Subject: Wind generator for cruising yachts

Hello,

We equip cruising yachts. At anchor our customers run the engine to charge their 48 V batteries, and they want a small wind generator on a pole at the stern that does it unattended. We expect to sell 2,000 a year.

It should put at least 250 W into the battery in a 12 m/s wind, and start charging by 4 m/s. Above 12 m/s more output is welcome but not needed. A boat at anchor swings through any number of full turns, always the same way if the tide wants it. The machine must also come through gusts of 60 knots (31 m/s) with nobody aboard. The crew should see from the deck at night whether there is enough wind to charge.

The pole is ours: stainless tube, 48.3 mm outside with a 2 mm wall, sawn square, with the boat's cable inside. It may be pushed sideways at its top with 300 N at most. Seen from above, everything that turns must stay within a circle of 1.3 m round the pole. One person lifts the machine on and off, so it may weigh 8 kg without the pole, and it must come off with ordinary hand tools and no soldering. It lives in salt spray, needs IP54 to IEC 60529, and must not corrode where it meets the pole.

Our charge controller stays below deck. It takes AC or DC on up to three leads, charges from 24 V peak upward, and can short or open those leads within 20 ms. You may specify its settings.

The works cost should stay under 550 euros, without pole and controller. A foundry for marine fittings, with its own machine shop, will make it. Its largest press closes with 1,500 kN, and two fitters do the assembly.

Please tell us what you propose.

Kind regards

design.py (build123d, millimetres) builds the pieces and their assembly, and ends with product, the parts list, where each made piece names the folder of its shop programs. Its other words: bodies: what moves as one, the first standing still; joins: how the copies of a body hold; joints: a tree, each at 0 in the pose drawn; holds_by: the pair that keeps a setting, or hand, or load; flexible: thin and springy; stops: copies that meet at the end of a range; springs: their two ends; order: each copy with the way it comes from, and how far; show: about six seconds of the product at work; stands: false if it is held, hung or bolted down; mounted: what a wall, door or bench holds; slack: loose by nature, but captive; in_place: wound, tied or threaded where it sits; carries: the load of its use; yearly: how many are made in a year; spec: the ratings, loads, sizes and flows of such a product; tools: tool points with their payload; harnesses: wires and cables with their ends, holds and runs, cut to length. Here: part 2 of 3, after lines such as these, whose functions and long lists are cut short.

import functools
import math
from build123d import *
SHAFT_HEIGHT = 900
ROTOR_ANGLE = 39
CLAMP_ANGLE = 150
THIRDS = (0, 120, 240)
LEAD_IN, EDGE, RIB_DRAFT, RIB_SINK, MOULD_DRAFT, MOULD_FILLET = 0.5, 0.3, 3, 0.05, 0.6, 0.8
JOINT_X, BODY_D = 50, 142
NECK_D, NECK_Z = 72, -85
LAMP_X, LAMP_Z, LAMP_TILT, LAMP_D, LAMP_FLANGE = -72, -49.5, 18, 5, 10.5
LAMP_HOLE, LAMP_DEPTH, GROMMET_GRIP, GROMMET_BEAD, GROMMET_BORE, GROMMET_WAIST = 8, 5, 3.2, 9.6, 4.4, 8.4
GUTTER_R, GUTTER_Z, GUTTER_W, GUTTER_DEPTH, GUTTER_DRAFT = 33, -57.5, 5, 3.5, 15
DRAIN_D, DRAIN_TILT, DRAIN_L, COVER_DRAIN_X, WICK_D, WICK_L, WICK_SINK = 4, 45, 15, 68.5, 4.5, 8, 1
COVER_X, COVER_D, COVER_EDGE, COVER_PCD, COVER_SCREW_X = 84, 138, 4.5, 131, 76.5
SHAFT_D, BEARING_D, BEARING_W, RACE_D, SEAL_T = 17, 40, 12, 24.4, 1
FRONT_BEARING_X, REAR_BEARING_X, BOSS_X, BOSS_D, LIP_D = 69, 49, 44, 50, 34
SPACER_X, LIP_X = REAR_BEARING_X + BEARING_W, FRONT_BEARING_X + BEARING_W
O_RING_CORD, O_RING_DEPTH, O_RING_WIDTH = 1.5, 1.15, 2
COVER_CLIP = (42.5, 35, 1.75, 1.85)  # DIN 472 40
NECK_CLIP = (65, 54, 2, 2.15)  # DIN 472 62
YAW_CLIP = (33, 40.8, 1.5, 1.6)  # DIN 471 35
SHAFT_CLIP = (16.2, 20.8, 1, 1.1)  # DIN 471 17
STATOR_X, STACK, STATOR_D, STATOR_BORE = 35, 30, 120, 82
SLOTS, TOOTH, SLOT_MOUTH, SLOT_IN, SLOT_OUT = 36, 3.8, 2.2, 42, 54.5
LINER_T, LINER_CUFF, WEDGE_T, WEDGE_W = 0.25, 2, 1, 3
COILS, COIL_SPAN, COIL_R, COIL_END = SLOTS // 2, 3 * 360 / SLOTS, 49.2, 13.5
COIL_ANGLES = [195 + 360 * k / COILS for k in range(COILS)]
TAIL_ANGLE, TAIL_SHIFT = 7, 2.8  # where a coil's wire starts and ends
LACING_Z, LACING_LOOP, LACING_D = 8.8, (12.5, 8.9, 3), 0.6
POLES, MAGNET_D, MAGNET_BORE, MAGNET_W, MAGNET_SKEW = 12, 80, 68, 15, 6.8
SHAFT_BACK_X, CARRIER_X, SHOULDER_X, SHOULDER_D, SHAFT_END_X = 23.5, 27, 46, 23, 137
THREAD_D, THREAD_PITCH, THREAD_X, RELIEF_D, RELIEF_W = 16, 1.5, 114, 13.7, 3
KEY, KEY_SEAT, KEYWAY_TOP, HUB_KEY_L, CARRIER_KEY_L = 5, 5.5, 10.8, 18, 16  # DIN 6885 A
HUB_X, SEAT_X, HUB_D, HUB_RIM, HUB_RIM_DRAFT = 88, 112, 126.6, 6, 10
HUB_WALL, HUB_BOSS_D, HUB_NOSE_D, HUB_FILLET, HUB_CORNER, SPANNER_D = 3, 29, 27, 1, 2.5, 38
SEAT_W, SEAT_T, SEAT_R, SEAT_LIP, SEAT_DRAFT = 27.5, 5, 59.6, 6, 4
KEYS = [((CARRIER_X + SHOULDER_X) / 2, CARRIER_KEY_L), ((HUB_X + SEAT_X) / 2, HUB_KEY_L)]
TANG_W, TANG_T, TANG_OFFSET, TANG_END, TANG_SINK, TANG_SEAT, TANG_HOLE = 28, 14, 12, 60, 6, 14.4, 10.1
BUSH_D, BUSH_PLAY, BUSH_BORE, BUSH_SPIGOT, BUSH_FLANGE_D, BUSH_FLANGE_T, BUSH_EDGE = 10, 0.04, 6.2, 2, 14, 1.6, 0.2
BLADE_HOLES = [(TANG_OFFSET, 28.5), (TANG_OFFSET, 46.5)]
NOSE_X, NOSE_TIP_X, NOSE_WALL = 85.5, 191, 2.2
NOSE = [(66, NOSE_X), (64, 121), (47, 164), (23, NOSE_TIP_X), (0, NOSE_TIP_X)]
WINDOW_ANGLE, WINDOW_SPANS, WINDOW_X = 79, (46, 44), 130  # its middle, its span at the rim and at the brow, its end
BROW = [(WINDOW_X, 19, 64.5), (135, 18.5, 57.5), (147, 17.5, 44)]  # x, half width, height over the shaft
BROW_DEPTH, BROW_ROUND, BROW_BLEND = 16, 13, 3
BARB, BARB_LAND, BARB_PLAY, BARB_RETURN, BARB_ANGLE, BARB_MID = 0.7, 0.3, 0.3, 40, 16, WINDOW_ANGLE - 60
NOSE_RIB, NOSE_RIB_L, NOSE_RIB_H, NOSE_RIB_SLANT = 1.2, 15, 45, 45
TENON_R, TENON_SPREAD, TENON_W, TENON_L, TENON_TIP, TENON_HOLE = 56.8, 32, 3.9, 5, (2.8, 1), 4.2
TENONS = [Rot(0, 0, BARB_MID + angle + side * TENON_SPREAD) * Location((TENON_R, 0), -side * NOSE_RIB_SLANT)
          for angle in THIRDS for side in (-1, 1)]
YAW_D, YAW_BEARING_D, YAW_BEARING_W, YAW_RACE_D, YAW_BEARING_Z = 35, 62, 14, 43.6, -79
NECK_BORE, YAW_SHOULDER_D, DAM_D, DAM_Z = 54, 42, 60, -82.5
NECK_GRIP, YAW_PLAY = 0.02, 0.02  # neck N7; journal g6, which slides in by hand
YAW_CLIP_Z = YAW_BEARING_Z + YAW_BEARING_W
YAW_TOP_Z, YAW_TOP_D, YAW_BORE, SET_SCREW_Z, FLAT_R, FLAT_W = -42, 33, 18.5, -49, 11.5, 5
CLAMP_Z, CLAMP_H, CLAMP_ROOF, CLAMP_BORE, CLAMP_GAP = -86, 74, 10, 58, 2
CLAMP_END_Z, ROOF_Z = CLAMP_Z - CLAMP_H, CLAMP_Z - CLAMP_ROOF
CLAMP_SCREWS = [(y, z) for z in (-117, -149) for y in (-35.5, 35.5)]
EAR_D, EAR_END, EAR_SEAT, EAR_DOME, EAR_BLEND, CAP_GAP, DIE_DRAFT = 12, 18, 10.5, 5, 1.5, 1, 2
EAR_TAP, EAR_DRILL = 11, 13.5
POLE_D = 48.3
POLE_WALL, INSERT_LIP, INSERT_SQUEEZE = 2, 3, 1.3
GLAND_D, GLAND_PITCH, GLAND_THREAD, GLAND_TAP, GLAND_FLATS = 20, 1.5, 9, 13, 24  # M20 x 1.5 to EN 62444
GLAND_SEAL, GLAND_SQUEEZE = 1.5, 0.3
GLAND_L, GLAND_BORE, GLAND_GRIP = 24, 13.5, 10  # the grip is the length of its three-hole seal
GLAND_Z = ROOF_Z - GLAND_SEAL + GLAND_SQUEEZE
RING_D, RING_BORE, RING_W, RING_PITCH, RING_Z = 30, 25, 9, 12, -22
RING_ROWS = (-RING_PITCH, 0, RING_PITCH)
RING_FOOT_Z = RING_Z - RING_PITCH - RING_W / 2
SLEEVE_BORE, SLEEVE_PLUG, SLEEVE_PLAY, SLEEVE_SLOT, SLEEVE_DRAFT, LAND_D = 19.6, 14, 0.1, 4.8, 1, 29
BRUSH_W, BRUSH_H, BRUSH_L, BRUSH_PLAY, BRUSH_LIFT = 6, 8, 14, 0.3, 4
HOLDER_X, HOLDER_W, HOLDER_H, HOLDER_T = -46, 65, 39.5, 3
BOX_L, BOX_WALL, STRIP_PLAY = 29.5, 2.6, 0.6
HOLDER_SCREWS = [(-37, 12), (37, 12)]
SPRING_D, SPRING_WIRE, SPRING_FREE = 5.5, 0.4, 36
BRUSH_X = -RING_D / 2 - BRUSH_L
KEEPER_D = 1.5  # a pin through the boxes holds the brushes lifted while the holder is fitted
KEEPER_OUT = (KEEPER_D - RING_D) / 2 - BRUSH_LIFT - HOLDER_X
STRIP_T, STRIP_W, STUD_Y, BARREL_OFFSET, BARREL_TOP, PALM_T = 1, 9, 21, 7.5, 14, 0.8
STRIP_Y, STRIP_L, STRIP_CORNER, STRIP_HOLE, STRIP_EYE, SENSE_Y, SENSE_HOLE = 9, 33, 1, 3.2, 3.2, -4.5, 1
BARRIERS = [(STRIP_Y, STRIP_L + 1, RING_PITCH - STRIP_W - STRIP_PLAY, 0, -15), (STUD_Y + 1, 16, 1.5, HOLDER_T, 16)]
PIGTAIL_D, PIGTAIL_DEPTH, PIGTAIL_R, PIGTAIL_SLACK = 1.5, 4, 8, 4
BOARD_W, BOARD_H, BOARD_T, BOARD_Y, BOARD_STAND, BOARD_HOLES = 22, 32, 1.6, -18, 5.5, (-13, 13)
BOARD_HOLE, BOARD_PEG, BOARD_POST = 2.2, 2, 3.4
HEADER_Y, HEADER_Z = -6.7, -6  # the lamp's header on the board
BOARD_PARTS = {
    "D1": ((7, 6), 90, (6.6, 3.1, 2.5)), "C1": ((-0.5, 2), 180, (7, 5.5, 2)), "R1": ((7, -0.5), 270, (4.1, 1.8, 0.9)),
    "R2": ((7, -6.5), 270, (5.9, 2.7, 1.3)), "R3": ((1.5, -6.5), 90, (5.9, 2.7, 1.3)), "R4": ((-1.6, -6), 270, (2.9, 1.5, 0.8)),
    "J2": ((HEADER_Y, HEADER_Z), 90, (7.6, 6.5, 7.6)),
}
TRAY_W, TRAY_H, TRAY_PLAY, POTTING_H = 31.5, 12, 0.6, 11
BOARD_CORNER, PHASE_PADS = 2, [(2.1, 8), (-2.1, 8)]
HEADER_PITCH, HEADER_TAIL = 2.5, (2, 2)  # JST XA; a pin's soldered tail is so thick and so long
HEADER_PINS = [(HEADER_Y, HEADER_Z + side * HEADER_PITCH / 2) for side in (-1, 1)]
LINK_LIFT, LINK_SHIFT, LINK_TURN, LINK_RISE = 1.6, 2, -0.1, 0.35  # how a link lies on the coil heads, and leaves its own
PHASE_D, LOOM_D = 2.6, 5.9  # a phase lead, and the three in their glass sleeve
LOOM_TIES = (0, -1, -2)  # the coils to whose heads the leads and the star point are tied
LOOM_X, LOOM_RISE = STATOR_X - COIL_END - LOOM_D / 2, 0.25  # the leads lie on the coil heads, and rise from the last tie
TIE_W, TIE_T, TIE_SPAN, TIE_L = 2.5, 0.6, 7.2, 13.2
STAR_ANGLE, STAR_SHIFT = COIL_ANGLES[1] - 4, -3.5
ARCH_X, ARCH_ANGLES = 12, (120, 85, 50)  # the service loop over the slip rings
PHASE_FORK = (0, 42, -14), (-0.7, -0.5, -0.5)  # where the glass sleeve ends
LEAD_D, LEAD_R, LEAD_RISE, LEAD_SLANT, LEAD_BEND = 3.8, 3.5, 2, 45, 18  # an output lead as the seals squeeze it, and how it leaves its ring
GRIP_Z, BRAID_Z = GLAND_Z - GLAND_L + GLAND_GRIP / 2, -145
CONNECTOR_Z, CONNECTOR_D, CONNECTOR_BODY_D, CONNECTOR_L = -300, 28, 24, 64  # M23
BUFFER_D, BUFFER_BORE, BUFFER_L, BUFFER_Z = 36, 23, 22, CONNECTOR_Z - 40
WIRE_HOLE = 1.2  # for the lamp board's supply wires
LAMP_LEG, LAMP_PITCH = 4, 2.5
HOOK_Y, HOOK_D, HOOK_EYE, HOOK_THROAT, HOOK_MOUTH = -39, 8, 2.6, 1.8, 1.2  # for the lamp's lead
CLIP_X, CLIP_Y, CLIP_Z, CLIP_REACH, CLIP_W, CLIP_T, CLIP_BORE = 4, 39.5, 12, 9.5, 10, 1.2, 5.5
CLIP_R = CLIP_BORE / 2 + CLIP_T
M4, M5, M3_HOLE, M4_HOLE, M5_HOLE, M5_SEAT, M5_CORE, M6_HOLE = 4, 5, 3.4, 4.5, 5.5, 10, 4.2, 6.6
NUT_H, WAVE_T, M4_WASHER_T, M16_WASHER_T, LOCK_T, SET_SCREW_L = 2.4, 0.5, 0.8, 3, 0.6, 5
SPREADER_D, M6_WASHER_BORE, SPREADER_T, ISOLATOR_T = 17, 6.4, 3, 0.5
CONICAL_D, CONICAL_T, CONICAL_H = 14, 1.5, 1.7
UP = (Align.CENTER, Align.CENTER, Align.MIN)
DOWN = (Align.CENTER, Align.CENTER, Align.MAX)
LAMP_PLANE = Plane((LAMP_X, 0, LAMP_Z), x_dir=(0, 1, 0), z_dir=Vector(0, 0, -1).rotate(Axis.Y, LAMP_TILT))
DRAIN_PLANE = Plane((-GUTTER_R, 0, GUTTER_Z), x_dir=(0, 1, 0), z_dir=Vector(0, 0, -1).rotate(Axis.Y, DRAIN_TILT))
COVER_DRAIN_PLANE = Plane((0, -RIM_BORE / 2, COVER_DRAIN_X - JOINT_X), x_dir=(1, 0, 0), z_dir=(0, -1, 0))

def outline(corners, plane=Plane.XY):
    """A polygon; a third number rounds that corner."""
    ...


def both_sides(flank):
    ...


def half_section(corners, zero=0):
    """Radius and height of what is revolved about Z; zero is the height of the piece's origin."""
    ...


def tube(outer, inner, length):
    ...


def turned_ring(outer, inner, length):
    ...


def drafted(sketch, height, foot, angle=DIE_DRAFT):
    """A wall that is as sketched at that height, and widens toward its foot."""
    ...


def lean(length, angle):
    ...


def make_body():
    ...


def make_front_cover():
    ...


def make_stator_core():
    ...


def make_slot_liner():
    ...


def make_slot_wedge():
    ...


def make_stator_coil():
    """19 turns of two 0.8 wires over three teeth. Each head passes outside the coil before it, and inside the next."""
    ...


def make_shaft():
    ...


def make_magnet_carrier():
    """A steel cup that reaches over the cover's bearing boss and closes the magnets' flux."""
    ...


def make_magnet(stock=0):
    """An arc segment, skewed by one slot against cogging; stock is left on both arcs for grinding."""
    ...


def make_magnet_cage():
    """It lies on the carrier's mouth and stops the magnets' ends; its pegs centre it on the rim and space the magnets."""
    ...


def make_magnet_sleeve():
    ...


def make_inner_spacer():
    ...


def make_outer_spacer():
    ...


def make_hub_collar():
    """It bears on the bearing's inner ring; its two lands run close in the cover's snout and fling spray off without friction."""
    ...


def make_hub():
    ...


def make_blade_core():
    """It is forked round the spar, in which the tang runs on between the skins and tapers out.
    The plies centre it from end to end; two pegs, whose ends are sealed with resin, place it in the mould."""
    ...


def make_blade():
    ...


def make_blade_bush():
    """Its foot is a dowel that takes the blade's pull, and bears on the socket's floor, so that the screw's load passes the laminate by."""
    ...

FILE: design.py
@functools.cache
def nose_solid(inset=0):
    """The cone with its three brows, or with an inset the room inside it."""
    with BuildPart() as brow:
        for x, half_width, top in BROW:
            with BuildSketch(Plane.XY.offset(x - NOSE_X)):
                with Locations((top - BROW_DEPTH, 0)):
                    RectangleRounded(2 * (BROW_DEPTH - 1.6 * inset), 2 * (half_width - inset), BROW_ROUND - inset)
        loft()
    curve = Edge.make_bezier(*[(r, x - NOSE_X) for r, x in NOSE])
    points = [curve @ (k / 16) + (curve % (k / 16)).rotate(Axis.Z, 90) * inset for k in range(1, 16)]
    rim, tip = (NOSE[0][0] - inset, 0), (0, NOSE_TIP_X - NOSE_X - inset)
    with BuildPart() as part:
        with BuildSketch(Plane.XZ):
            with BuildLine():
                Spline(rim, *points, tip, tangents=[curve % 0, curve % 1], tangent_scalars=(1, 1))
                Polyline(tip, (0, 0), rim)
            make_face()
        revolve(axis=Axis.Z)
        with PolarLocations(0, 3, WINDOW_ANGLE):
            add(brow.part)
        if not inset:
            fillet(part.edges(Select.NEW).filter_by_position(Axis.Z, WINDOW_X - NOSE_X + 0.1, NOSE_TIP_X), BROW_BLEND)
    return part.part


def nose_windows(reach=NOSE[0][0] + 5):
    """The blades' three windows: open to the rim, with sides that stand square to the wall."""
    foot, top = (span / 2 for span in WINDOW_SPANS)
    with BuildPart() as part:
        for angle in THIRDS:
            plane = Plane.YZ.rotated((0, 0, WINDOW_ANGLE + angle))
            loft([outline(both_sides([(lean(r, foot), -1), (lean(r, top), WINDOW_X - NOSE_X + 0.5, 1.5)]), plane.offset(r))
                  for r in (HUB_BOSS_D, reach)], ruled=True)
    return part.part


def nose_room():
    """The cone's hollow. Three barbs snap behind the hub's rim, with room for its coat; their sloping backs yield to a firm pull.
    Six ribs stand on the hub; their tenons drive the cone and keep its skirts from swinging out at speed."""
    stop, catch = HUB_X + HUB_RIM - NOSE_X, HUB_X - NOSE_X - BARB_PLAY
    rim, wall = HUB_D / 2, NOSE[0][0]
    crest = catch - lean(BARB, 90 - BARB_RETURN)
    barb = half_section([(wall, 0), (rim, 0), (rim - BARB, crest - BARB_LAND), (rim - BARB, crest),
                         (wall, catch + lean(wall - rim, 90 - BARB_RETURN))])
    with BuildSketch() as rib:
        with Locations(((NOSE_RIB_L - TENON_W) / 2, 0)):
            SlotOverall(NOSE_RIB_L, NOSE_RIB)
    with BuildPart() as tenon:
        for height, size in ((stop, (TENON_W, NOSE_RIB)), (stop - TENON_L, TENON_TIP)):
            with BuildSketch(Plane.XY.offset(height)):
                SlotOverall(*size)
        loft()
    with BuildPart() as part:
        add(nose_solid(NOSE_WALL))
        with Locations(TENONS):
            add(drafted(rib.sketch, stop, stop + NOSE_RIB_H, MOULD_DRAFT), mode=Mode.SUBTRACT)
        fillet(part.edges(Select.NEW), LEAD_IN)
        with Locations(TENONS):
            add(tenon.part, mode=Mode.SUBTRACT)
        for angle in THIRDS:
            revolve(barb.rotate(Axis.Z, angle + BARB_MID - BARB_ANGLE / 2), Axis.Z, BARB_ANGLE, mode=Mode.SUBTRACT)
    return part.part


def make_nose_cone():
    with BuildPart() as part:
        add(nose_solid())
        add(nose_room(), mode=Mode.SUBTRACT)
        add(nose_windows(), mode=Mode.SUBTRACT)
    return part.part


# ---------------------------------------------------------------- yaw joint and mount


def clamp_holes(diameter, x=0):
    with BuildSketch(Plane.YZ.offset(x)) as sketch:
        with Locations([(y, z - CLAMP_Z) for y, z in CLAMP_SCREWS]):
            Circle(diameter / 2)
    return sketch.sketch


@functools.cache
def clamp_sleeve():
    """Both halves of the clamp before they are split; the ears are domed over their tapped holes."""
    length = EAR_SEAT + LEAD_IN
    ear = outline([(-EAR_END, 0), (-EAR_END, EAR_D / 2 - lean(EAR_END, DIE_DRAFT), EAR_DOME), (0, EAR_D / 2),
                   (length, EAR_D / 2 - lean(length, DIE_DRAFT)), (length, 0)])
    with BuildPart() as ears:
        revolve(ear, Axis.X)
    with BuildPart() as part:
        Cylinder(NECK_D / 2, CLAMP_H, align=DOWN)
        with Locations([Location((0, y, z - CLAMP_Z), (180 * (y > 0), 0, 0)) for y, z in CLAMP_SCREWS]):
            add(ears.part)
        fillet(part.edges(Select.NEW), EAR_BLEND)
        Hole(CLAMP_BORE / 2)
    return part.part


def yaw_journal():
    """The turned outside from the top down: nose, lead-in, journal, shoulder, and the dam that keeps spray from the bearing."""
    journal, lead_z = (YAW_D - YAW_PLAY) / 2, YAW_CLIP_Z + YAW_CLIP[3] + 3
    return [(YAW_TOP_D / 2 - EDGE, YAW_TOP_Z), (YAW_TOP_D / 2, YAW_TOP_Z - EDGE), (YAW_TOP_D / 2, lead_z + 3), (journal, lead_z),
            (journal, YAW_BEARING_Z), (YAW_SHOULDER_D / 2, YAW_BEARING_Z), (YAW_SHOULDER_D / 2, DAM_Z), (DAM_D / 2, DAM_Z),
            (DAM_D / 2, CLAMP_Z), (NECK_D / 2, CLAMP_Z)]


def yaw_socket():
    """The seat of the slip ring unit."""
    floor_z = YAW_TOP_Z - SLEEVE_PLUG - 1
    return [(RING_BORE / 2 + LEAD_IN, YAW_TOP_Z), (RING_BORE / 2, YAW_TOP_Z - LEAD_IN), (RING_BORE / 2, floor_z), (YAW_BORE / 2, floor_z)]


def make_yaw_shaft():
    """The hollow journal and the fixed half of the pole clamp; the cap closes it from +X."""
    tap_z = ROOF_Z + GLAND_TAP
    with BuildPart() as part:
        revolve(half_section([
            *yaw_journal(), (NECK_D / 2, ROOF_Z), (GLAND_D / 2, ROOF_Z), (GLAND_D / 2, tap_z), (YAW_BORE / 2, tap_z),
            *reversed(yaw_socket())], CLAMP_Z), Axis.Z)
        with Locations((0, 0, YAW_CLIP_Z - CLAMP_Z)):
            add(tube(YAW_SHOULDER_D, YAW_CLIP[0], YAW_CLIP[3]), mode=Mode.SUBTRACT)
        add(clamp_sleeve())
        chamfer(part.edges().group_by(Axis.Z)[0], LEAD_IN)
        with Locations((-CLAMP_GAP / 2, 0, -CLAMP_ROOF)):
            Box(NECK_D, 2 * NECK_D, CLAMP_H, align=(Align.MIN, Align.CENTER, Align.MAX), mode=Mode.SUBTRACT)
        extrude(clamp_holes(M5), amount=-EAR_TAP, mode=Mode.SUBTRACT)
        extrude(clamp_holes(M5_CORE), amount=-EAR_DRILL, mode=Mode.SUBTRACT)
        # M4 set screw for the slip ring unit
        with BuildSketch(Plane.YZ):
            with Locations((0, SET_SCREW_Z - CLAMP_Z)):
                Circle(M4 / 2)
        extrude(amount=YAW_D, mode=Mode.SUBTRACT)
    return part.part


def cap_side():
    """The cap's ends have draft toward +X."""
    top, foot, fall = -CLAMP_ROOF - CAP_GAP, -CLAMP_H, lean(NECK_D, DIE_DRAFT)
    return outline([(0, foot), (NECK_D, foot + fall), (NECK_D, top - fall), (0, top)], Plane.XZ)


def cap_casting():
    """Half a sleeve with four ears."""
    with BuildPart() as part:
        add(clamp_sleeve())
        extrude(cap_side(), amount=NECK_D, both=True, mode=Mode.INTERSECT)
        fillet(part.edges().filter_by(GeomType.ELLIPSE), 1)
        split(bisect_by=Plane.YZ.offset(CLAMP_GAP / 2))
    return part.part


def make_clamp_cap():
    with BuildPart() as part:
        add(cap_casting())
        extrude(clamp_holes(M5_HOLE), amount=NECK_D, mode=Mode.SUBTRACT)
        extrude(clamp_holes(M5_SEAT, EAR_SEAT), amount=NECK_D, mode=Mode.SUBTRACT)
    return part.part


def make_pole_insert():
    outer, inner, top = CLAMP_BORE / 2, (POLE_D - INSERT_SQUEEZE) / 2, ROOF_Z - CLAMP_END_Z
    with BuildPart() as part:
        revolve(half_section([
            (inner + 1, 0), (outer, 0), (outer, top, 1), (inner - INSERT_LIP, top), (inner - INSERT_LIP, top - INSERT_LIP),
            (inner, top - INSERT_LIP), (inner, 2)]), Axis.Z)
    return part.part


def make_pole():
    return tube(POLE_D, POLE_D - 2 * POLE_WALL, SHAFT_HEIGHT + ROOF_Z - INSERT_LIP)


# ---------------------------------------------------------------- slip rings and brush gear


def sleeve_outside():
    """From the foot up: the plug for the yaw shaft, a collar, and the rings' seat."""
    outer, foot_z, top_z = (RING_BORE - SLEEVE_PLAY) / 2, YAW_TOP_Z - SLEEVE_PLUG, RING_FOOT_Z + 3 * RING_PITCH
    return [(outer - LEAD_IN, foot_z), (outer, foot_z + LEAD_IN), (outer, YAW_TOP_Z, LEAD_IN), (LAND_D / 2, YAW_TOP_Z),
            (LAND_D / 2, RING_FOOT_Z), (outer, RING_FOOT_Z, LEAD_IN), (outer, top_z - LEAD_IN), (outer - LEAD_IN, top_z)]


def sleeve_notch():
    """The set screw's tip stands in it, against turning and lifting."""
    flank = [(FLAT_W / 2, FLAT_R, LEAD_IN), (FLAT_W / 2 + 2, FLAT_R + 2)]
    return outline(both_sides(flank), Plane.ZX * Pos(SET_SCREW_Z - YAW_TOP_Z, 0))


def make_ring_sleeve():
    (_, foot_z), *_, (_, top_z) = outside = sleeve_outside()
    bore = [(SLEEVE_BORE / 2 + lean(abs(z - RING_FOOT_Z), SLEEVE_DRAFT), z) for z in (top_z, RING_FOOT_Z, foot_z)]
    with BuildPart() as part:
        revolve(half_section(outside + bore, YAW_TOP_Z), Axis.Z)
        extrude(sleeve_notch(), amount=RING_D, both=True, mode=Mode.SUBTRACT)
        # each ring's lead slides down a slot of its own
        for angle, row in zip(THIRDS, RING_ROWS):
            foot, top = RING_Z + row - RING_W / 2 - YAW_TOP_Z, top_z - YAW_TOP_Z
            slot = both_sides([(SLEEVE_SLOT / 2, foot, MOULD_FILLET), (SLEEVE_SLOT / 2 + lean(top - foot, SLEEVE_DRAFT), top)])
            plane = Plane.YZ.rotated((0, 0, angle))
            extrude(outline(slot, plane), amount=RING_D, dir=plane.z_dir, mode=Mode.SUBTRACT)
    return part.part


def make_slip_ring():
    return turned_ring(RING_D, RING_BORE, RING_W)


def make_ring_spacer():
    return tube(LAND_D, RING_BORE, RING_PITCH - RING_W)


def tray_room():
    """The lamp board lies in it on two pegged posts."""
    with BuildSketch() as floor:
        with Locations((BOARD_Y, 0)):
            RectangleRounded(BOARD_W + 2 * TRAY_PLAY, BOARD_H + 2 * TRAY_PLAY, BOARD_CORNER)
    with BuildPart() as part:
        add(drafted(floor.sketch, HOLDER_T, TRAY_H, MOULD_DRAFT))
        with Locations([(BOARD_Y, z, BOARD_STAND) for z in BOARD_HOLES]):
            Cylinder(BOARD_POST / 2, BOARD_STAND, align=DOWN, mode=Mode.SUBTRACT)
            Cylinder(BOARD_PEG / 2, BOARD_T + LEAD_IN, align=UP, mode=Mode.SUBTRACT)
        fillet(part.edges().group_by(Axis.Z)[0], MOULD_FILLET)
    return part.part


def lead_hook():
    """The lamp's lead is drawn in through the throat, and the eye grips its sleeve."""
    with BuildSketch() as sketch:
        with Locations((HOOK_Y + HOOK_D / 2, HEADER_Z)):
            SlotCenterToCenter(HOOK_D, HOOK_D)
        with Locations((HOOK_Y, HEADER_Z)):
            Circle(HOOK_EYE / 2, mode=Mode.SUBTRACT)
            Rectangle(HOOK_D, HOOK_THROAT, align=(Align.MAX, Align.CENTER), mode=Mode.SUBTRACT)
        fillet(sketch.vertices().group_by(Axis.X)[0], HOOK_MOUTH)
        fillet(sketch.vertices().sort_by_distance((HOOK_Y, HEADER_Z))[:2], EDGE)
    return sketch.sketch


def holder_moulding():
    with BuildPart() as part:
        with BuildSketch():
            RectangleRounded(HOLDER_W, HOLDER_H, HOLDER_T)
            with Locations((0, HOLDER_SCREWS[1][1])):
                SlotCenterToCenter(2 * HOLDER_SCREWS[1][0], HOLDER_H - 2 * HOLDER_SCREWS[1][1])
            fillet(vertices().filter_by_position(Axis.Y, 0, RING_PITCH / 2).group_by(lambda corner: abs(corner.X))[0], HOLDER_T)
            add(lead_hook())
        extrude(amount=HOLDER_T)
        # three brush boxes in one block, and the lamp board's tray beside it
        for middle, width, top in ((0, BRUSH_W + 2 * BOX_WALL, BOX_L), (-TRAY_W / 2, TRAY_W, TRAY_H)):
            with BuildSketch(mode=Mode.PRIVATE) as block:
                with Locations((middle, 0)):
                    RectangleRounded(width, 2 * RING_PITCH + BRUSH_H + 2 * BOX_WALL, BOX_WALL)
            add(drafted(block.sketch, HOLDER_T, top, -MOULD_DRAFT))
        plate = part.faces().filter_by(Plane.XY).sort_by(Axis.Z)[1]
        fillet(plate.inner_wires()[0].edges(), MOULD_FILLET)
        add(tray_room(), mode=Mode.SUBTRACT)
        with BuildSketch(Plane.XY.offset(BOX_L)):
            with GridLocations(0, RING_PITCH, 1, 3):
                RectangleRounded(BRUSH_W + BRUSH_PLAY, BRUSH_H + BRUSH_PLAY, EDGE)
        extrude(amount=-BOX_L, taper=-MOULD_DRAFT, mode=Mode.SUBTRACT)
        # the barriers stand higher than the pigtails, and keep strips and lugs from turning
        for middle, length, thickness, root, tip in BARRIERS:
            with BuildSketch(Plane.XY.offset(root)):
                with Locations((middle, 0)):
                    with GridLocations(0, RING_PITCH, 1, len(RING_ROWS) + 1):
                        SlotOverall(length, thickness)
            extrude(amount=tip - root, taper=MOULD_DRAFT)
            fillet(part.edges(Select.LAST).filter_by_position(Axis.Z, root - RIB_SINK, root + RIB_SINK), EDGE)
        # the lamp board's wires leave through the tray's floor, and the potting grips them
        with Locations([(BOARD_Y + across, up) for across, up in PHASE_PADS]):
            Hole(WIRE_HOLE / 2)
        with Locations([(STUD_Y, row) for row in RING_ROWS]):
            Hole(M3_HOLE / 2)
        with Locations(HOLDER_SCREWS):
            Hole(M4_HOLE / 2)
    return part.part


def make_brush_holder():
    with BuildPart() as part:
        add(holder_moulding())
        with Locations(Plane.XZ * Pos(0, KEEPER_OUT)):
            Hole(KEEPER_D / 2)
    return part.part


def make_brush():
    """Its face is ground to the slip ring's curve."""
    with BuildPart() as part:
        with BuildSketch(Plane.XZ):
            Rectangle(BRUSH_W, BRUSH_L + 1, align=(Align.CENTER, Align.MIN))
            with Locations((0, BRUSH_L + RING_D / 2)):
                Circle(RING_D / 2, mode=Mode.SUBTRACT)
        extrude(amount=BRUSH_H / 2, both=True)
        Hole(PIGTAIL_D / 2, PIGTAIL_DEPTH)  # the pigtail is soldered in here, to the brush's copper
    return part.part


def make_brush_spring():
    return tube(SPRING_D, SPRING_D - 2 * SPRING_WIRE, BRUSH_X - HOLDER_X)


def make_terminal_strip():
    with BuildPart() as part:
        with BuildSketch():
            with Locations((STRIP_Y, 0)):
                RectangleRounded(STRIP_L, STRIP_W, STRIP_CORNER)
            Circle(STRIP_EYE / 2, mode=Mode.SUBTRACT)
            with Locations((2 * PIGTAIL_R, 0)):
                Circle(PIGTAIL_D / 2, mode=Mode.SUBTRACT)  # the pigtail is soldered in here
            with Locations((SENSE_Y, 0)):
                Circle(SENSE_HOLE / 2, mode=Mode.SUBTRACT)  # and the lamp board's wire here
            with Locations((STUD_Y, 0)):
                Circle(STRIP_HOLE / 2, mode=Mode.SUBTRACT)
        extrude(amount=STRIP_T)
    return part.part


def make_lamp_board():
    with BuildPart() as part:
        with BuildSketch():
            RectangleRounded(BOARD_W, BOARD_H, BOARD_CORNER)
            with Locations([(0, z) for z in BOARD_HOLES]):
                Circle(BOARD_HOLE / 2, mode=Mode.SUBTRACT)
        extrude(amount=BOARD_T)
    return part.part


def make_board_potting():
    """It covers the lamp board's parts against the brushes' dust and salty condensation; the lamp's header stands out of it."""
    with BuildPart() as part:
        add(tray_room())
        split(bisect_by=Plane.XY.offset(POTTING_H), keep=Keep.BOTTOM)
        with Locations((BOARD_Y, 0, BOARD_STAND)):
            add(make_lamp_board(), mode=Mode.SUBTRACT)
            with Locations([(0, z) for z in BOARD_HOLES]):
                Cylinder(BOARD_HOLE / 2, BOARD_T, align=UP, mode=Mode.SUBTRACT)
            for place, angle, size in BOARD_PARTS.values():
                with Locations(Location((*place, BOARD_T), angle)):
                    Box(*size, align=UP, mode=Mode.SUBTRACT)
            with Locations(PHASE_PADS):
                Cylinder(WIRE_HOLE / 2, BOARD_STAND, align=DOWN, mode=Mode.SUBTRACT)
            with Locations(HEADER_PINS):
                Cylinder(HEADER_TAIL[0] / 2, HEADER_TAIL[1], align=DOWN, mode=Mode.SUBTRACT)
    return part.part


# ---------------------------------------------------------------- standard parts


def cap_screw(d, length, head, key):
    with BuildPart() as part:
        Cylinder(d / 2, length, align=DOWN)
        chamfer(part.edges().sort_by(Axis.Z)[0], 0.12 * d)
        Cylinder(head / 2, d, align=UP)
        chamfer(part.edges().sort_by(Axis.Z)[-1], 0.08 * d)
        with BuildSketch(Plane.XY.offset(d)):
            RegularPolygon(key / 2, 6, major_radius=False)
        extrude(amount=-0.55 * d, mode=Mode.SUBTRACT)
    return part.part


def nut(d, flats, height, collar=0):
    edge = 0.062 * flats
    with BuildPart() as part:
        with BuildSketch():
            RegularPolygon(flats / 2, 6, major_radius=False)
        extrude(amount=height)
        corners = [(0, 0), (0.49 * flats, 0), (0.58 * flats, edge), (0.58 * flats, height - edge), (0.49 * flats, height), (0, height)]
        revolve(half_section(corners), Axis.Z, mode=Mode.INTERSECT)
        if collar:
            with Locations((0, 0, height)):
                Cone(0.47 * flats, 0.4 * flats, collar, align=UP)
        Hole(d / 2)
    return part.part


def circlip(seat, other, thickness, _groove):
    # of even width, without its lugs
    with BuildPart() as part:
        add(tube(max(seat, other), min(seat, other), thickness))
        Box(2 * seat, seat / 8, thickness, align=(Align.MIN, Align.CENTER, Align.MIN), mode=Mode.SUBTRACT)
        with PolarLocations((seat + other) / 4, 2, -15, 60):
            Hole(abs(seat - other) / 8)
    return part.part


def parallel_key(length):
    with BuildPart() as part:
        with BuildSketch(Plane.YZ):
            SlotOverall(length, KEY, rotation=90)
        extrude(amount=KEY)
    return part.part


def sealed_ring(outer, race, width):
    """A bearing's outer ring with its two rubber seals, whose lips ride on the inner ring."""
    with BuildPart() as part:
        add(tube(outer, race + 0.5, width))
        chamfer(part.edges().filter_by(GeomType.CIRCLE).group_by(SortBy.RADIUS)[-1], EDGE)
        with Locations((0, 0, 0), (0, 0, width - EDGE)):
            Cylinder((2 * outer + race) / 6, EDGE, align=UP, mode=Mode.SUBTRACT)
        with Locations((0, 0, EDGE), (0, 0, width - EDGE - SEAL_T)):
            add(tube(race + 1, race, SEAL_T))
    return part.part


def make_o_ring():
    with BuildPart() as part:
        Torus((STATOR_D + O_RING_CORD) / 2, O_RING_CORD / 2)
    return part.part


def make_set_screw():
    with BuildPart() as part:
        Cylinder(M4 / 2, SET_SCREW_L, align=DOWN)
        chamfer(part.edges().sort_by(Axis.Z)[0], 0.5)
        with BuildSketch():
            RegularPolygon(1, 6, major_radius=False)
        extrude(amount=-2, mode=Mode.SUBTRACT)
    return part.part


def make_terminal_stud():
    """A brass hexagon screw; its head is soldered to the strip."""
    with BuildPart() as part:
        add(nut(2, 5.5, 2))
        with Locations((0, 0, 2)):
            Cylinder(3 / 2, 2 + 12, align=DOWN)
        chamfer(part.edges().sort_by(Axis.Z)[0], 0.36)
    return part.part


def make_cable_lug():
    """DIN 46234 3-2.5, with its barrel bent up; its glue-lined sleeve is shrunk onto the lead, and seals and steadies the crimp."""
    with BuildPart() as part:
        with BuildSketch():
            Circle(3.25)
            Rectangle(BARREL_OFFSET, 4, align=(Align.MIN, Align.CENTER))
            Circle(3.2 / 2, mode=Mode.SUBTRACT)
        extrude(amount=PALM_T)
        barrel = [(0, 0), (2.1, 0), (2.1, 3), (2.5, 3), (2.5, 10), (1.8, 11.5), (1.8, BARREL_TOP), (PHASE_D / 2, BARREL_TOP), (PHASE_D / 2, 4), (0, 4)]
        revolve(Pos(BARREL_OFFSET, 0) * half_section(barrel), Axis((BARREL_OFFSET, 0, 0), (0, 0, 1)))
    return part.part


def make_coil_lacing():
    """One stitch round two coil heads where they cross."""
    with BuildSketch(Plane.XZ) as loop:
        RectangleRounded(*LACING_LOOP)
    path = loop.sketch.wire()
    with BuildPart() as part:
        with BuildSketch(path ^ 0):
            Circle(LACING_D / 2)
        sweep(path=path)
    return part.part


def make_lead_tie():
    """Lacing tape, knotted tight round the leads and one coil head; unlike a nylon tie it bears the winding's heat."""
    with BuildPart() as part:
        with BuildSketch(Plane.XZ):
            with Locations((0, (TIE_L - TIE_SPAN) / 2)):
                RectangleRounded(TIE_SPAN + 2 * TIE_T, TIE_L + 2 * TIE_T, LOOM_D / 2 + TIE_T)
                RectangleRounded(TIE_SPAN, TIE_L, LOOM_D / 2, mode=Mode.SUBTRACT)
        extrude(amount=TIE_W / 2, both=True)
    return part.part


def make_lead_clip():
    """A P-clip, screwed shut on the three phase leads."""
    with BuildPart() as part:
        with BuildSketch(Plane.XZ):
            with Locations((CLIP_REACH, 0)):
                Rectangle(CLIP_REACH + CLIP_W / 2, 2 * CLIP_T, align=(Align.MAX, Align.MIN))
            with Locations((CLIP_REACH, CLIP_R)):
                Circle(CLIP_R)
                Circle(CLIP_BORE / 2, mode=Mode.SUBTRACT)
        extrude(amount=CLIP_W / 2, both=True)
        Hole(M4_HOLE / 2)
    return part.part


def make_conical_washer():
    bore, rim = M6_WASHER_BORE / 2, CONICAL_D / 2
    with BuildPart() as part:
        revolve(half_section([(rim, 0), (rim, CONICAL_T), (bore, CONICAL_H), (bore, CONICAL_H - CONICAL_T)]), Axis.Z)
    return part.part


def make_drain_wick():
    with BuildPart() as part:
        Cylinder(WICK_D / 2, WICK_L, align=UP)
    return part.part


def make_lamp():
    with BuildPart() as part:
        revolve(half_section([(0, 0), (2.9, 0), (2.9, 1), (LAMP_D / 2, 1), (LAMP_D / 2, 8.6, 2.4), (0, 8.6)]), Axis.Z)
        with GridLocations(LAMP_PITCH, 0, 2, 1):
            Box(0.5, 0.5, LAMP_LEG, align=DOWN)
    return part.part


def make_lamp_grommet():
    """Its bead catches at the hole's inner edge, and the lamp squeezes it against the hole."""
    bore, waist, flange = GROMMET_BORE / 2, GROMMET_WAIST / 2, LAMP_FLANGE / 2
    with BuildPart() as part:
        revolve(half_section([
            (bore, -LAMP_DEPTH), (waist - LEAD_IN, -LAMP_DEPTH), (GROMMET_BEAD / 2, -GROMMET_GRIP), (waist, -GROMMET_GRIP),
            (waist, 0), (flange, 0), (flange - 1, 1.5), (bore, 1.5)]), Axis.Z)
    return part.part


def make_cable_gland():
    with BuildPart() as part:
        Cylinder(GLAND_D / 2, GLAND_THREAD, align=DOWN)
        revolve(half_section([(0, 0), (GLAND_D / 2, 0), (GLAND_D / 2, GLAND_L, 4), (0, GLAND_L)]), Axis.Z)
        for start, length in ((0, 4), (7, 11)):
            with BuildSketch(Plane.XY.offset(start)):
                RegularPolygon(GLAND_FLATS / 2, 6, major_radius=False)
            extrude(amount=length)
        with Locations((0, 0, GLAND_L - GLAND_GRIP)):
            Cylinder(GLAND_BORE / 2, GLAND_L, align=DOWN, mode=Mode.SUBTRACT)
        with PolarLocations(LEAD_R, 3):
            Hole(LEAD_D / 2)
    return part.part


def make_connector():
    """Gland nut with a three-hole seal, body, coupling nut and insert. Its contacts are sockets, as they are live while the rotor turns."""
    body, coupling, face = CONNECTOR_BODY_D / 2, CONNECTOR_D / 2, -CONNECTOR_L - 12
    with BuildPart() as part:
        revolve(half_section([
            (0, 0), (10.5, 0, 3), (10.5, -14), (body, -16), (body, -44), (coupling, -44, 1), (coupling, -CONNECTOR_L),
            (9.5, -CONNECTOR_L), (9.5, face), (0, face)]), Axis.Z)
        with PolarLocations(LEAD_R, 3):
            Hole(LEAD_D / 2, GLAND_GRIP)
        with Locations((0, 0, face)):
            with PolarLocations(4.5, 3):
                Hole(1.5, 12)
    return part.part

def make_connector_buffer():
    """It keeps the connector and its leads from knocking and chafing in the pole when the boat rolls."""
    return tube(BUFFER_D, BUFFER_BORE, BUFFER_L)


# ---------------------------------------------------------------- places

HEAD = Pos(0, 0, SHAFT_HEIGHT)


def on_shaft(x, angle=0):
    """A piece's Z points upwind, and at angle 0 its Y points up."""
    return HEAD * Rot(angle, 0, 0) * Plane.YZ.offset(x).location


def on_rotor(x, angle=0):
    return on_shaft(x, ROTOR_ANGLE + angle)


def on_coil(k, angle, shift=0, lift=0):
    """On the rear head of coil k; Y runs round the stator."""
    return on_shaft(STATOR_X - COIL_END - lift, COIL_ANGLES[k] + angle) * Pos(COIL_R + shift, 0)


def on_pole(z, angle=0):
    return HEAD * Pos(0, 0, z) * Rot(0, 0, CLAMP_ANGLE + angle)


def on_holder(across, up, out):
    return on_shaft(HOLDER_X) * Pos(across, RING_Z + up, out)


def under_board(across, up, out):
    return on_holder(BOARD_Y + across, up, out)


def on_loom(angle, x=LOOM_X):
    """Behind the coil heads; Y runs along the phase leads, toward the winding."""
    return on_shaft(x, angle) * Pos(COIL_R, 0)


def on_clip(across=0, up=0, out=0):
    return on_shaft(CLIP_X) * Pos(CLIP_Y + across, CLIP_Z + up, out)


def on_lamp(out):
    return HEAD * LAMP_PLANE.offset(out).location


DRAINS = [HEAD * DRAIN_PLANE.offset(GUTTER_DEPTH).location, on_shaft(JOINT_X) * COVER_DRAIN_PLANE.location]


if __name__ == "__main__":
    blade, blade_core, magnet, liner, wedge = make_blade(), make_blade_core(), make_magnet(), make_slot_liner(), make_slot_wedge()
    coil, lacing, tie = make_stator_coil(), make_coil_lacing(), make_lead_tie()
    bush, conical_washer, wick = make_blade_bush(), make_conical_washer(), make_drain_wick()
    slip_ring, ring_spacer, brush, spring = make_slip_ring(), make_ring_spacer(), make_brush(), make_brush_spring()
    strip, stud, lug = make_terminal_strip(), make_terminal_stud(), make_cable_lug()
    bearing_outer, bearing_inner = sealed_ring(BEARING_D, RACE_D, BEARING_W), tube(RACE_D, SHAFT_D, BEARING_W)
    clamp_screw, cover_screw = cap_screw(5, 20, 8.5, 4), cap_screw(5, 35, 8.5, 4)
    blade_screw, holder_screw = cap_screw(6, 30, 10, 5), cap_screw(4, 12, 7, 3)
    blade_nut, terminal_nut = nut(6, 10, 5.2, 1.8), nut(3, 5.5, NUT_H)
    m4_washer, wave_washer = tube(9, 4.3, M4_WASHER_T), tube(7, 3.2, WAVE_T)
    isolator, spreader = (tube(SPREADER_D, M6_WASHER_BORE, thickness) for thickness in (ISOLATOR_T, SPREADER_T))
    m5_lock, m4_lock = tube(9, 5.3, LOCK_T), tube(9, 4.3, WAVE_T)
    slots = [on_shaft(STATOR_X - LINER_CUFF, 360 * k / SLOTS) for k in range(SLOTS)]
    crossings = [on_shaft(STATOR_X + z, angle + 180 / COILS) * Pos(COIL_R, 0) for z in (-LACING_Z, STACK + LACING_Z) for angle in COIL_ANGLES]
    blade_bolts = [on_rotor(SEAT_X, angle) * Pos(x, y) for angle in THIRDS for x, y in BLADE_HOLES]
    nut_seats = [place * Pos(0, 0, -SEAT_T) * Rot(180, 0, 0) for place in blade_bolts]
    clamp_seats = [on_pole(z) * Pos(EAR_SEAT, y) * Rot(0, 90, 0) for y, z in CLAMP_SCREWS]
    cover_seats = [on_shaft(COVER_SCREW_X, angle) * Pos(0, COVER_PCD / 2) for angle in THIRDS]
    holder_seats = [*[on_holder(y, z, HOLDER_T) for y, z in HOLDER_SCREWS], on_clip(out=2 * CLIP_T)]
    lug_seat = HOLDER_T + NUT_H

    assembly = Compound(children=[
        Pos(0, 0, 0) * make_pole(),  # Pole-1
        on_pole(CLAMP_END_Z) * make_pole_insert(),  # Pole insert-1
        on_pole(CLAMP_Z) * make_yaw_shaft(),  # Yaw shaft-1
        on_pole(CLAMP_Z) * make_clamp_cap(),  # Clamp cap-1
        *[place * m5_lock for place in clamp_seats + cover_seats],  # Lock washer
        *[place * Pos(0, 0, LOCK_T) * clamp_screw for place in clamp_seats],  # Clamp screw
        on_pole(YAW_BEARING_Z) * tube(YAW_RACE_D, YAW_D, YAW_BEARING_W),  # Yaw bearing inner ring-1
        on_pole(YAW_CLIP_Z) * circlip(*YAW_CLIP),  # Yaw circlip-1
        on_pole(YAW_TOP_Z) * make_ring_sleeve(),  # Ring sleeve-1
        *[on_pole(RING_Z + row - RING_W / 2) * slip_ring for row in RING_ROWS],  # Slip ring
        *[on_pole(RING_Z + row + RING_W / 2) * ring_spacer for row in RING_ROWS],  # Ring spacer
        on_pole(SET_SCREW_Z) * Pos(FLAT_R + SET_SCREW_L, 0) * Rot(0, 90, 0) * make_set_screw(),  # Set screw-1
        on_pole(ROOF_Z - GLAND_SEAL) * tube(GLAND_FLATS, GLAND_D, GLAND_SEAL),  # Gland seal-1
        on_pole(GLAND_Z) * Rot(180, 0, 0) * make_cable_gland(),  # Cable gland-1
        on_pole(CONNECTOR_Z) * make_connector(),  # Connector-1
        on_pole(BUFFER_Z) * make_connector_buffer(),  # Connector buffer-1
        HEAD * make_body(),  # Body-1
        on_pole(YAW_BEARING_Z) * sealed_ring(YAW_BEARING_D, YAW_RACE_D, YAW_BEARING_W),  # Yaw bearing outer ring-1
        on_pole(YAW_BEARING_Z - NECK_CLIP[2]) * circlip(*NECK_CLIP),  # Neck circlip-1
        on_lamp(0) * make_lamp_grommet(),  # Lamp grommet-1
        on_lamp(-LAMP_DEPTH - 1) * make_lamp(),  # Charge lamp-1
        on_holder(0, 0, 0) * make_brush_holder(),  # Brush holder-1
        on_clip() * make_lead_clip(),  # Lead clip-1
        *[place * m4_washer for place in holder_seats],  # Holder washer
        *[place * Pos(0, 0, M4_WASHER_T) * m4_lock for place in holder_seats],  # Holder spring washer
        *[place * Pos(0, 0, M4_WASHER_T + WAVE_T) * holder_screw for place in holder_seats],  # Holder screw
        *[on_holder(0, row, BRUSH_X - HOLDER_X) * brush for row in RING_ROWS],  # Brush
        *[on_holder(0, row, 0) * spring for row in RING_ROWS],  # Brush spring
        *[on_holder(0, row, -STRIP_T) * strip for row in RING_ROWS],  # Terminal strip
        *[on_holder(STUD_Y, row, -STRIP_T) * Rot(180, 0, 0) * stud for row in RING_ROWS],  # Terminal stud
        *[on_holder(STUD_Y, row, out) * terminal_nut for out in (HOLDER_T, lug_seat + PALM_T + WAVE_T) for row in RING_ROWS],  # Terminal nut
        *[on_holder(STUD_Y, row, lug_seat) * lug for row in RING_ROWS],  # Cable lug
        *[on_holder(STUD_Y, row, lug_seat + PALM_T) * wave_washer for row in RING_ROWS],  # Terminal washer
        on_holder(BOARD_Y, 0, BOARD_STAND) * make_lamp_board(),  # Lamp board-1
        on_holder(0, 0, 0) * make_board_potting(),  # Board potting-1
        on_shaft(JOINT_X) * make_front_cover(),  # Front cover-1
        *[place * Pos(0, 0, WICK_SINK) * wick for place in DRAINS],  # Drain wick
        on_shaft(JOINT_X - O_RING_DEPTH / 2) * make_o_ring(),  # Cover O-ring-1
        *[place * Pos(0, 0, LOCK_T) * cover_screw for place in cover_seats],  # Cover screw
        on_shaft(STATOR_X) * make_stator_core(),  # Stator core-1
        *[place * liner for place in slots],  # Slot liner
        *[place * Pos(SLOT_IN + WEDGE_T / 2, 0) * wedge for place in slots],  # Slot wedge
        *[on_shaft(STATOR_X, angle) * coil for angle in COIL_ANGLES],  # Stator coil
        *[place * lacing for place in crossings],  # Coil lacing
        *[on_loom(COIL_ANGLES[k]) * tie for k in LOOM_TIES],  # Lead tie
        *[on_shaft(x) * bearing_outer for x in (FRONT_BEARING_X, REAR_BEARING_X)],  # Shaft bearing outer ring
        on_shaft(SPACER_X) * make_outer_spacer(),  # Outer spacer-1
        on_shaft(REAR_BEARING_X - COVER_CLIP[2]) * circlip(*COVER_CLIP),  # Cover circlip-1
        on_rotor(SHAFT_BACK_X) * make_shaft(),  # Shaft-1
        *[on_rotor(x) * bearing_inner for x in (FRONT_BEARING_X, REAR_BEARING_X)],  # Shaft bearing inner ring
        on_rotor(SPACER_X) * make_inner_spacer(),  # Inner spacer-1
        on_rotor(KEYS[0][0]) * Pos(KEY_SEAT, 0) * parallel_key(CARRIER_KEY_L),  # Carrier key-1
        on_rotor(STATOR_X) * make_magnet_carrier(),  # Magnet carrier-1
        on_rotor(CARRIER_X - SHAFT_CLIP[2], 180) * circlip(*SHAFT_CLIP),  # Shaft circlip-1
        on_rotor(STATOR_X + STACK) * make_magnet_cage(),  # Magnet cage-1
        *[on_rotor(STATOR_X, 360 * k / POLES) * magnet for k in range(POLES)],  # Magnet
        on_rotor(STATOR_X) * make_magnet_sleeve(),  # Magnet sleeve-1
        on_rotor(LIP_X) * make_hub_collar(),  # Hub collar-1
        on_rotor(KEYS[1][0]) * Pos(KEY_SEAT, 0) * parallel_key(HUB_KEY_L),  # Hub key-1
        on_rotor(HUB_X) * make_hub(),  # Hub-1
        on_rotor(SEAT_X) * tube(30, 17, M16_WASHER_T),  # Hub washer-1
        on_rotor(SEAT_X + M16_WASHER_T) * nut(THREAD_D, 24, 14.8, 4.8),  # Hub nut-1
        *[on_rotor(SEAT_X, angle) * blade for angle in THIRDS],  # Blade
        *[on_rotor(SEAT_X, angle) * blade_core for angle in THIRDS],  # Blade core
        *[place * Pos(0, 0, TANG_T - TANG_SINK) * bush for place in blade_bolts],  # Blade bush
        *[place * Pos(0, 0, TANG_T - TANG_SINK + BUSH_FLANGE_T) * blade_screw for place in blade_bolts],  # Blade screw
        *[place * isolator for place in nut_seats],  # Isolating washer
        *[place * Pos(0, 0, ISOLATOR_T) * spreader for place in nut_seats],  # Spreading washer
        *[place * Pos(0, 0, ISOLATOR_T + SPREADER_T) * conical_washer for place in nut_seats],  # Conical washer
        *[place * Pos(0, 0, ISOLATOR_T + SPREADER_T + CONICAL_H) * blade_nut for place in nut_seats],  # Blade nut
        on_rotor(NOSE_X) * make_nose_cone(),  # Nose cone-1
    ])


def copies(name, count):
    return [f"{name}-{k + 1}" for k in range(count)]


def point(place, x=0, y=0, z=0):
    return [round(v, 3) for v in (place * Pos(x, y, z)).position]


def way(place, x=0, y=0, z=0):
    return [round(v, 5) for v in (place * Pos(x, y, z)).position - place.position]


def made(name, material, finish, **more):
    return {name: {"folder": name.lower().replace(" ", "_"), "material": material, "finish": finish, **more}}


def put(names, direction, travel):
    return {"put": [names] if isinstance(names, str) else names, "from": direction, "travel": travel}


def end(copy, by, place, out, **more):
    """A wire's end; out is the way it leaves, along the axes of its place."""
    return {"on": copy, "by": by, "at": point(place), "out": way(place, *Vector(out).normalized()), **more}


def coil_tail(k, by, place, tie):
    """It leaves coil k on one arc that runs into the tie."""
    chord = (place.inverse() * tie).position
    along = Vector(way(place.inverse() * tie, y=math.copysign(1, chord.Y)))
    return end(coils[k], by, place, along.rotate(Axis((0, 0, 0), chord), 180))


def hold(place, along, **more):
    return {"at": point(place), "along": way(place, *Vector(along).normalized()), **more}


def dressed(*via):
    return {"via": list(via), "dressed": True}


WHITE, STAINLESS = "#f1f0ea paint", "stainless steel"
FRONT, BACK, ABOVE, BELOW = [1, 0, 0], [-1, 0, 0], [0, 0, 1], [0, 0, -1]
PHASES = list(enumerate(RING_ROWS))

# Supply: the alternator, three phases in star, 46 V between lines, 6 A, 139 Hz at 1390 rpm; it floats against the body.
# Each phase U, V, W: star point - every third coil, six in series - phase lead - lug, stud and strip - pigtail - brush - slip ring -
#   output lead - connector. From there the boat's cable runs, unfused, to the charge controller, which stands apart below deck:
#   rectifier, boost converter, automatic brake, stop switch and battery fuse. No wire crosses the yaw joint or the rotor's.
# Charging: the converter lifts the voltage to the battery's from 24 V peak (470 rpm, 3 m/s).
# Braking: the controller shorts the phases within 20 ms at 7 A or 1420 rpm (142 Hz, about 14 m/s), and when the battery is full.
#   There the short holds 17.4 N m; the stalled blades give 10.6 N m in 25 m/s and 11.7 in 35, and less at each lower speed.
#   The rotor is down to a crawl in about a second, with 50 A at first, which warm the winding by 7 K; in 35 m/s the short wins up to 1700 rpm.
#   The crawl's current tells the wind (3.9 A in 35 m/s): the controller lets go only after ten minutes under 0.6 A (14 m/s).
#   Before a gale the stop switch keeps the short on. A blade is tied before any lead is opened.
# Charge lamp: strips V and W - lamp board (diode, fusible resistor, capacitor, divider, 5 mA) - lamp.
#   It lights at the voltage from which the converter charges.
#
# Harness            Nets     From                     To                      Amps   Wire
# Coil links         U1..W5   a coil's end             the third coil's start  6      the winding's 2 x 0.8, uncut, in glass sleeve
# Stator leads       N        the last coils' ends     star point              6      the same
#                    U, V, W  the first coils' starts  lugs on studs 1, 2, 3   6      2.5 mm2 PTFE
# Pigtails           U, V, W  strips 1, 2, 3           brushes 1, 2, 3         6      1 mm2 fine-stranded, silicone
# Output leads       U, V, W  slip rings 1, 2, 3       connector pins 1, 2, 3  6      2.5 mm2 tinned, silicone
# Lamp board supply  V, W     strips 2, 3              pads J1, J3             0.02   0.25 mm2 PTFE
# Lamp lead          W, LAMP  J2 pins 1, 2             cathode, anode          0.008  0.25 mm2 PTFE
NETS, COLOURS, AMPS, WINDING_WIRE = "UVW", ("brown", "black", "grey"), 6, "1 mm2 enamel white"
coils = copies("Stator coil", COILS)
coil_starts, coil_ends = ([on_coil(k, side * TAIL_ANGLE, -side * TAIL_SHIFT) for k in range(COILS)] for side in (-1, 1))
ties = [on_loom(COIL_ANGLES[k]) for k in LOOM_TIES]

# Links, star point and the leads' soldered joints are sleeved, laid on the rear coil heads, and varnished with the winding.
coil_links = [{
    "name": f"Coil link {NETS[k % 3]}{k // 3 + 1}", "after": coils[-1],
    "ends": {"end": end(coils[k], "lead", coil_ends[k], (LINK_TURN, 1, -LINK_RISE)),
             "start": end(coils[k + 3], "lead", coil_starts[k + 3], (LINK_TURN, -1, -LINK_RISE))},
    "runs": [dressed("end", 40, *[point(on_coil(k + step, 0, side * LINK_SHIFT, LINK_LIFT)) for step, side in ((1, -1), (2, 1))], "start")],
    "wires": [[f"{NETS[k % 3]}{k // 3 + 1}", "end.1", "start.1", WINDING_WIRE, AMPS]]} for k in range(COILS - 3)]

# The arch from the last tie to the clip lets the alternator swing out beside the body's mouth with its lugs on.
stator_leads = {
    "name": "Stator leads", "after": "Lead tie-1",
    "ends": {
        **{f"start {NETS[k]}": coil_tail(k, "solder", coil_starts[k], ties[tie]) for k, tie in enumerate((1, 0, 0))},
        **{f"end {NETS[k]}": coil_tail(k - 3, "lead", coil_ends[k - 3], ties[tie]) for k, tie in enumerate((2, 1, 0))},
        "star": hold(on_loom(STAR_ANGLE) * Pos(STAR_SHIFT, 0), (-0.2, 1, 0), by="splice", body="head"),
        **{f"lug {NETS[k]}": end(f"Terminal stud-{k + 1}", "ring M3", on_holder(STUD_Y + BARREL_OFFSET, row, HOLDER_T + NUT_H + BARREL_TOP), (0, 0, 1),
                                 drawn=f"Cable lug-{k + 1}", after="Cable lug-1") for k, row in PHASES}},
    "holds": {
        **{f"tie {k + 1}": hold(ties[k], (0, -1, -rise), by=f"Lead tie-{k + 1}") for k, rise in enumerate((0, 0, LOOM_RISE))},
        "clip": hold(on_clip(CLIP_REACH, 0, CLIP_R), (0, -1, 0), by="Lead clip-1", after="Lead clip-1"),
        "fork": hold(HEAD * Pos(PHASE_FORK[0]), PHASE_FORK[1])},
    "runs": [
        dressed("start U", 12, "tie 2"), dressed("start V", 12, "tie 1"), ["start W", 30, "tie 1"],
        dressed("end U", 12, "tie 3"), ["end V", 12, "tie 2"], ["end W", 12, "tie 1"],
        ["star", 14, "tie 1", 17.2, "tie 2"], dressed("tie 2", 17.2, "tie 3"),
        {"via": ["tie 3", 125, *[point(on_loom(angle, ARCH_X)) for angle in ARCH_ANGLES], "clip", 30, "fork"], "cover": "sleeve"},
        ["fork", 39, "lug U"], ["fork", 33, "lug V"], ["fork", 33, "lug W"]],
    "wires": [
        *[[net, f"start {net}.1", f"lug {net}.1", f"2.5 mm2 PTFE {colour}", AMPS] for net, colour in zip(NETS, COLOURS)],
        *[["N", f"end {net}.1", "star.1", WINDING_WIRE, AMPS] for net in NETS]]}

# A pigtail moves only when its brush is lifted or wears; spring and eye guide it, and a clamp would hold the brush back.
pigtails = [{
    "name": f"Pigtail {NETS[k]}", "after": f"Brush-{k + 1}",
    "ends": {"brush": end(f"Brush-{k + 1}", "solder", on_holder(0, row, BRUSH_X - HOLDER_X), (0, 0, -1)),
             "strip": end(f"Terminal strip-{k + 1}", "solder", on_holder(2 * PIGTAIL_R, row, -STRIP_T), (0, 0, -1))},
    "runs": [["brush", 49, point(on_holder(0, row, -STRIP_T)), point(on_holder(PIGTAIL_R, row, -PIGTAIL_SLACK - PIGTAIL_R)), "strip"]],
    "wires": [[NETS[k], "brush.1", "strip.1", "1 mm2 silicone white", AMPS]]} for k, row in PHASES]

# The gland seals and grips each lead by itself, so that the hanging cable doesn't pull on the rings' solder.
output_leads = {
    "name": "Output leads", "after": "Cable gland-1",
    "ends": {
        **{f"ring {NETS[k]}": end(f"Slip ring-{k + 1}", "solder", on_pole(RING_Z + row + LEAD_RISE, THIRDS[k]) * Pos(RING_BORE / 2, 0),
                                  (-lean(1, LEAD_SLANT), 0, -1), after=f"Slip ring-{k + 1}") for k, row in PHASES},
        "out": end("Connector-1", "M23 3", on_pole(CONNECTOR_Z), (0, 0, 1), drawn="Connector-1", fitted_in_place=True, amps=25, after="@plug")},
    "holds": {
        **{f"gland {net}": hold(on_pole(GRIP_Z, angle) * Pos(LEAD_R, 0), (0, 0, -1), by="Cable gland-1") for net, angle in zip(NETS, THIRDS)},
        "fork": hold(on_pole(BRAID_Z), (0, 0, -1))},
    "runs": [
        *[[f"ring {NETS[k]}", 98 + row, point(on_pole(RING_Z + row - LEAD_BEND, THIRDS[k]), LEAD_R), f"gland {NETS[k]}", 29.2, "fork"] for k, row in PHASES],
        {"via": ["fork", 155.5, "out"], "cover": "braid"}],
    "wires": [[net, f"ring {net}.1", f"out.{k + 1}", f"2.5 mm2 silicone {COLOURS[k]}", AMPS] for k, net in enumerate(NETS)]}
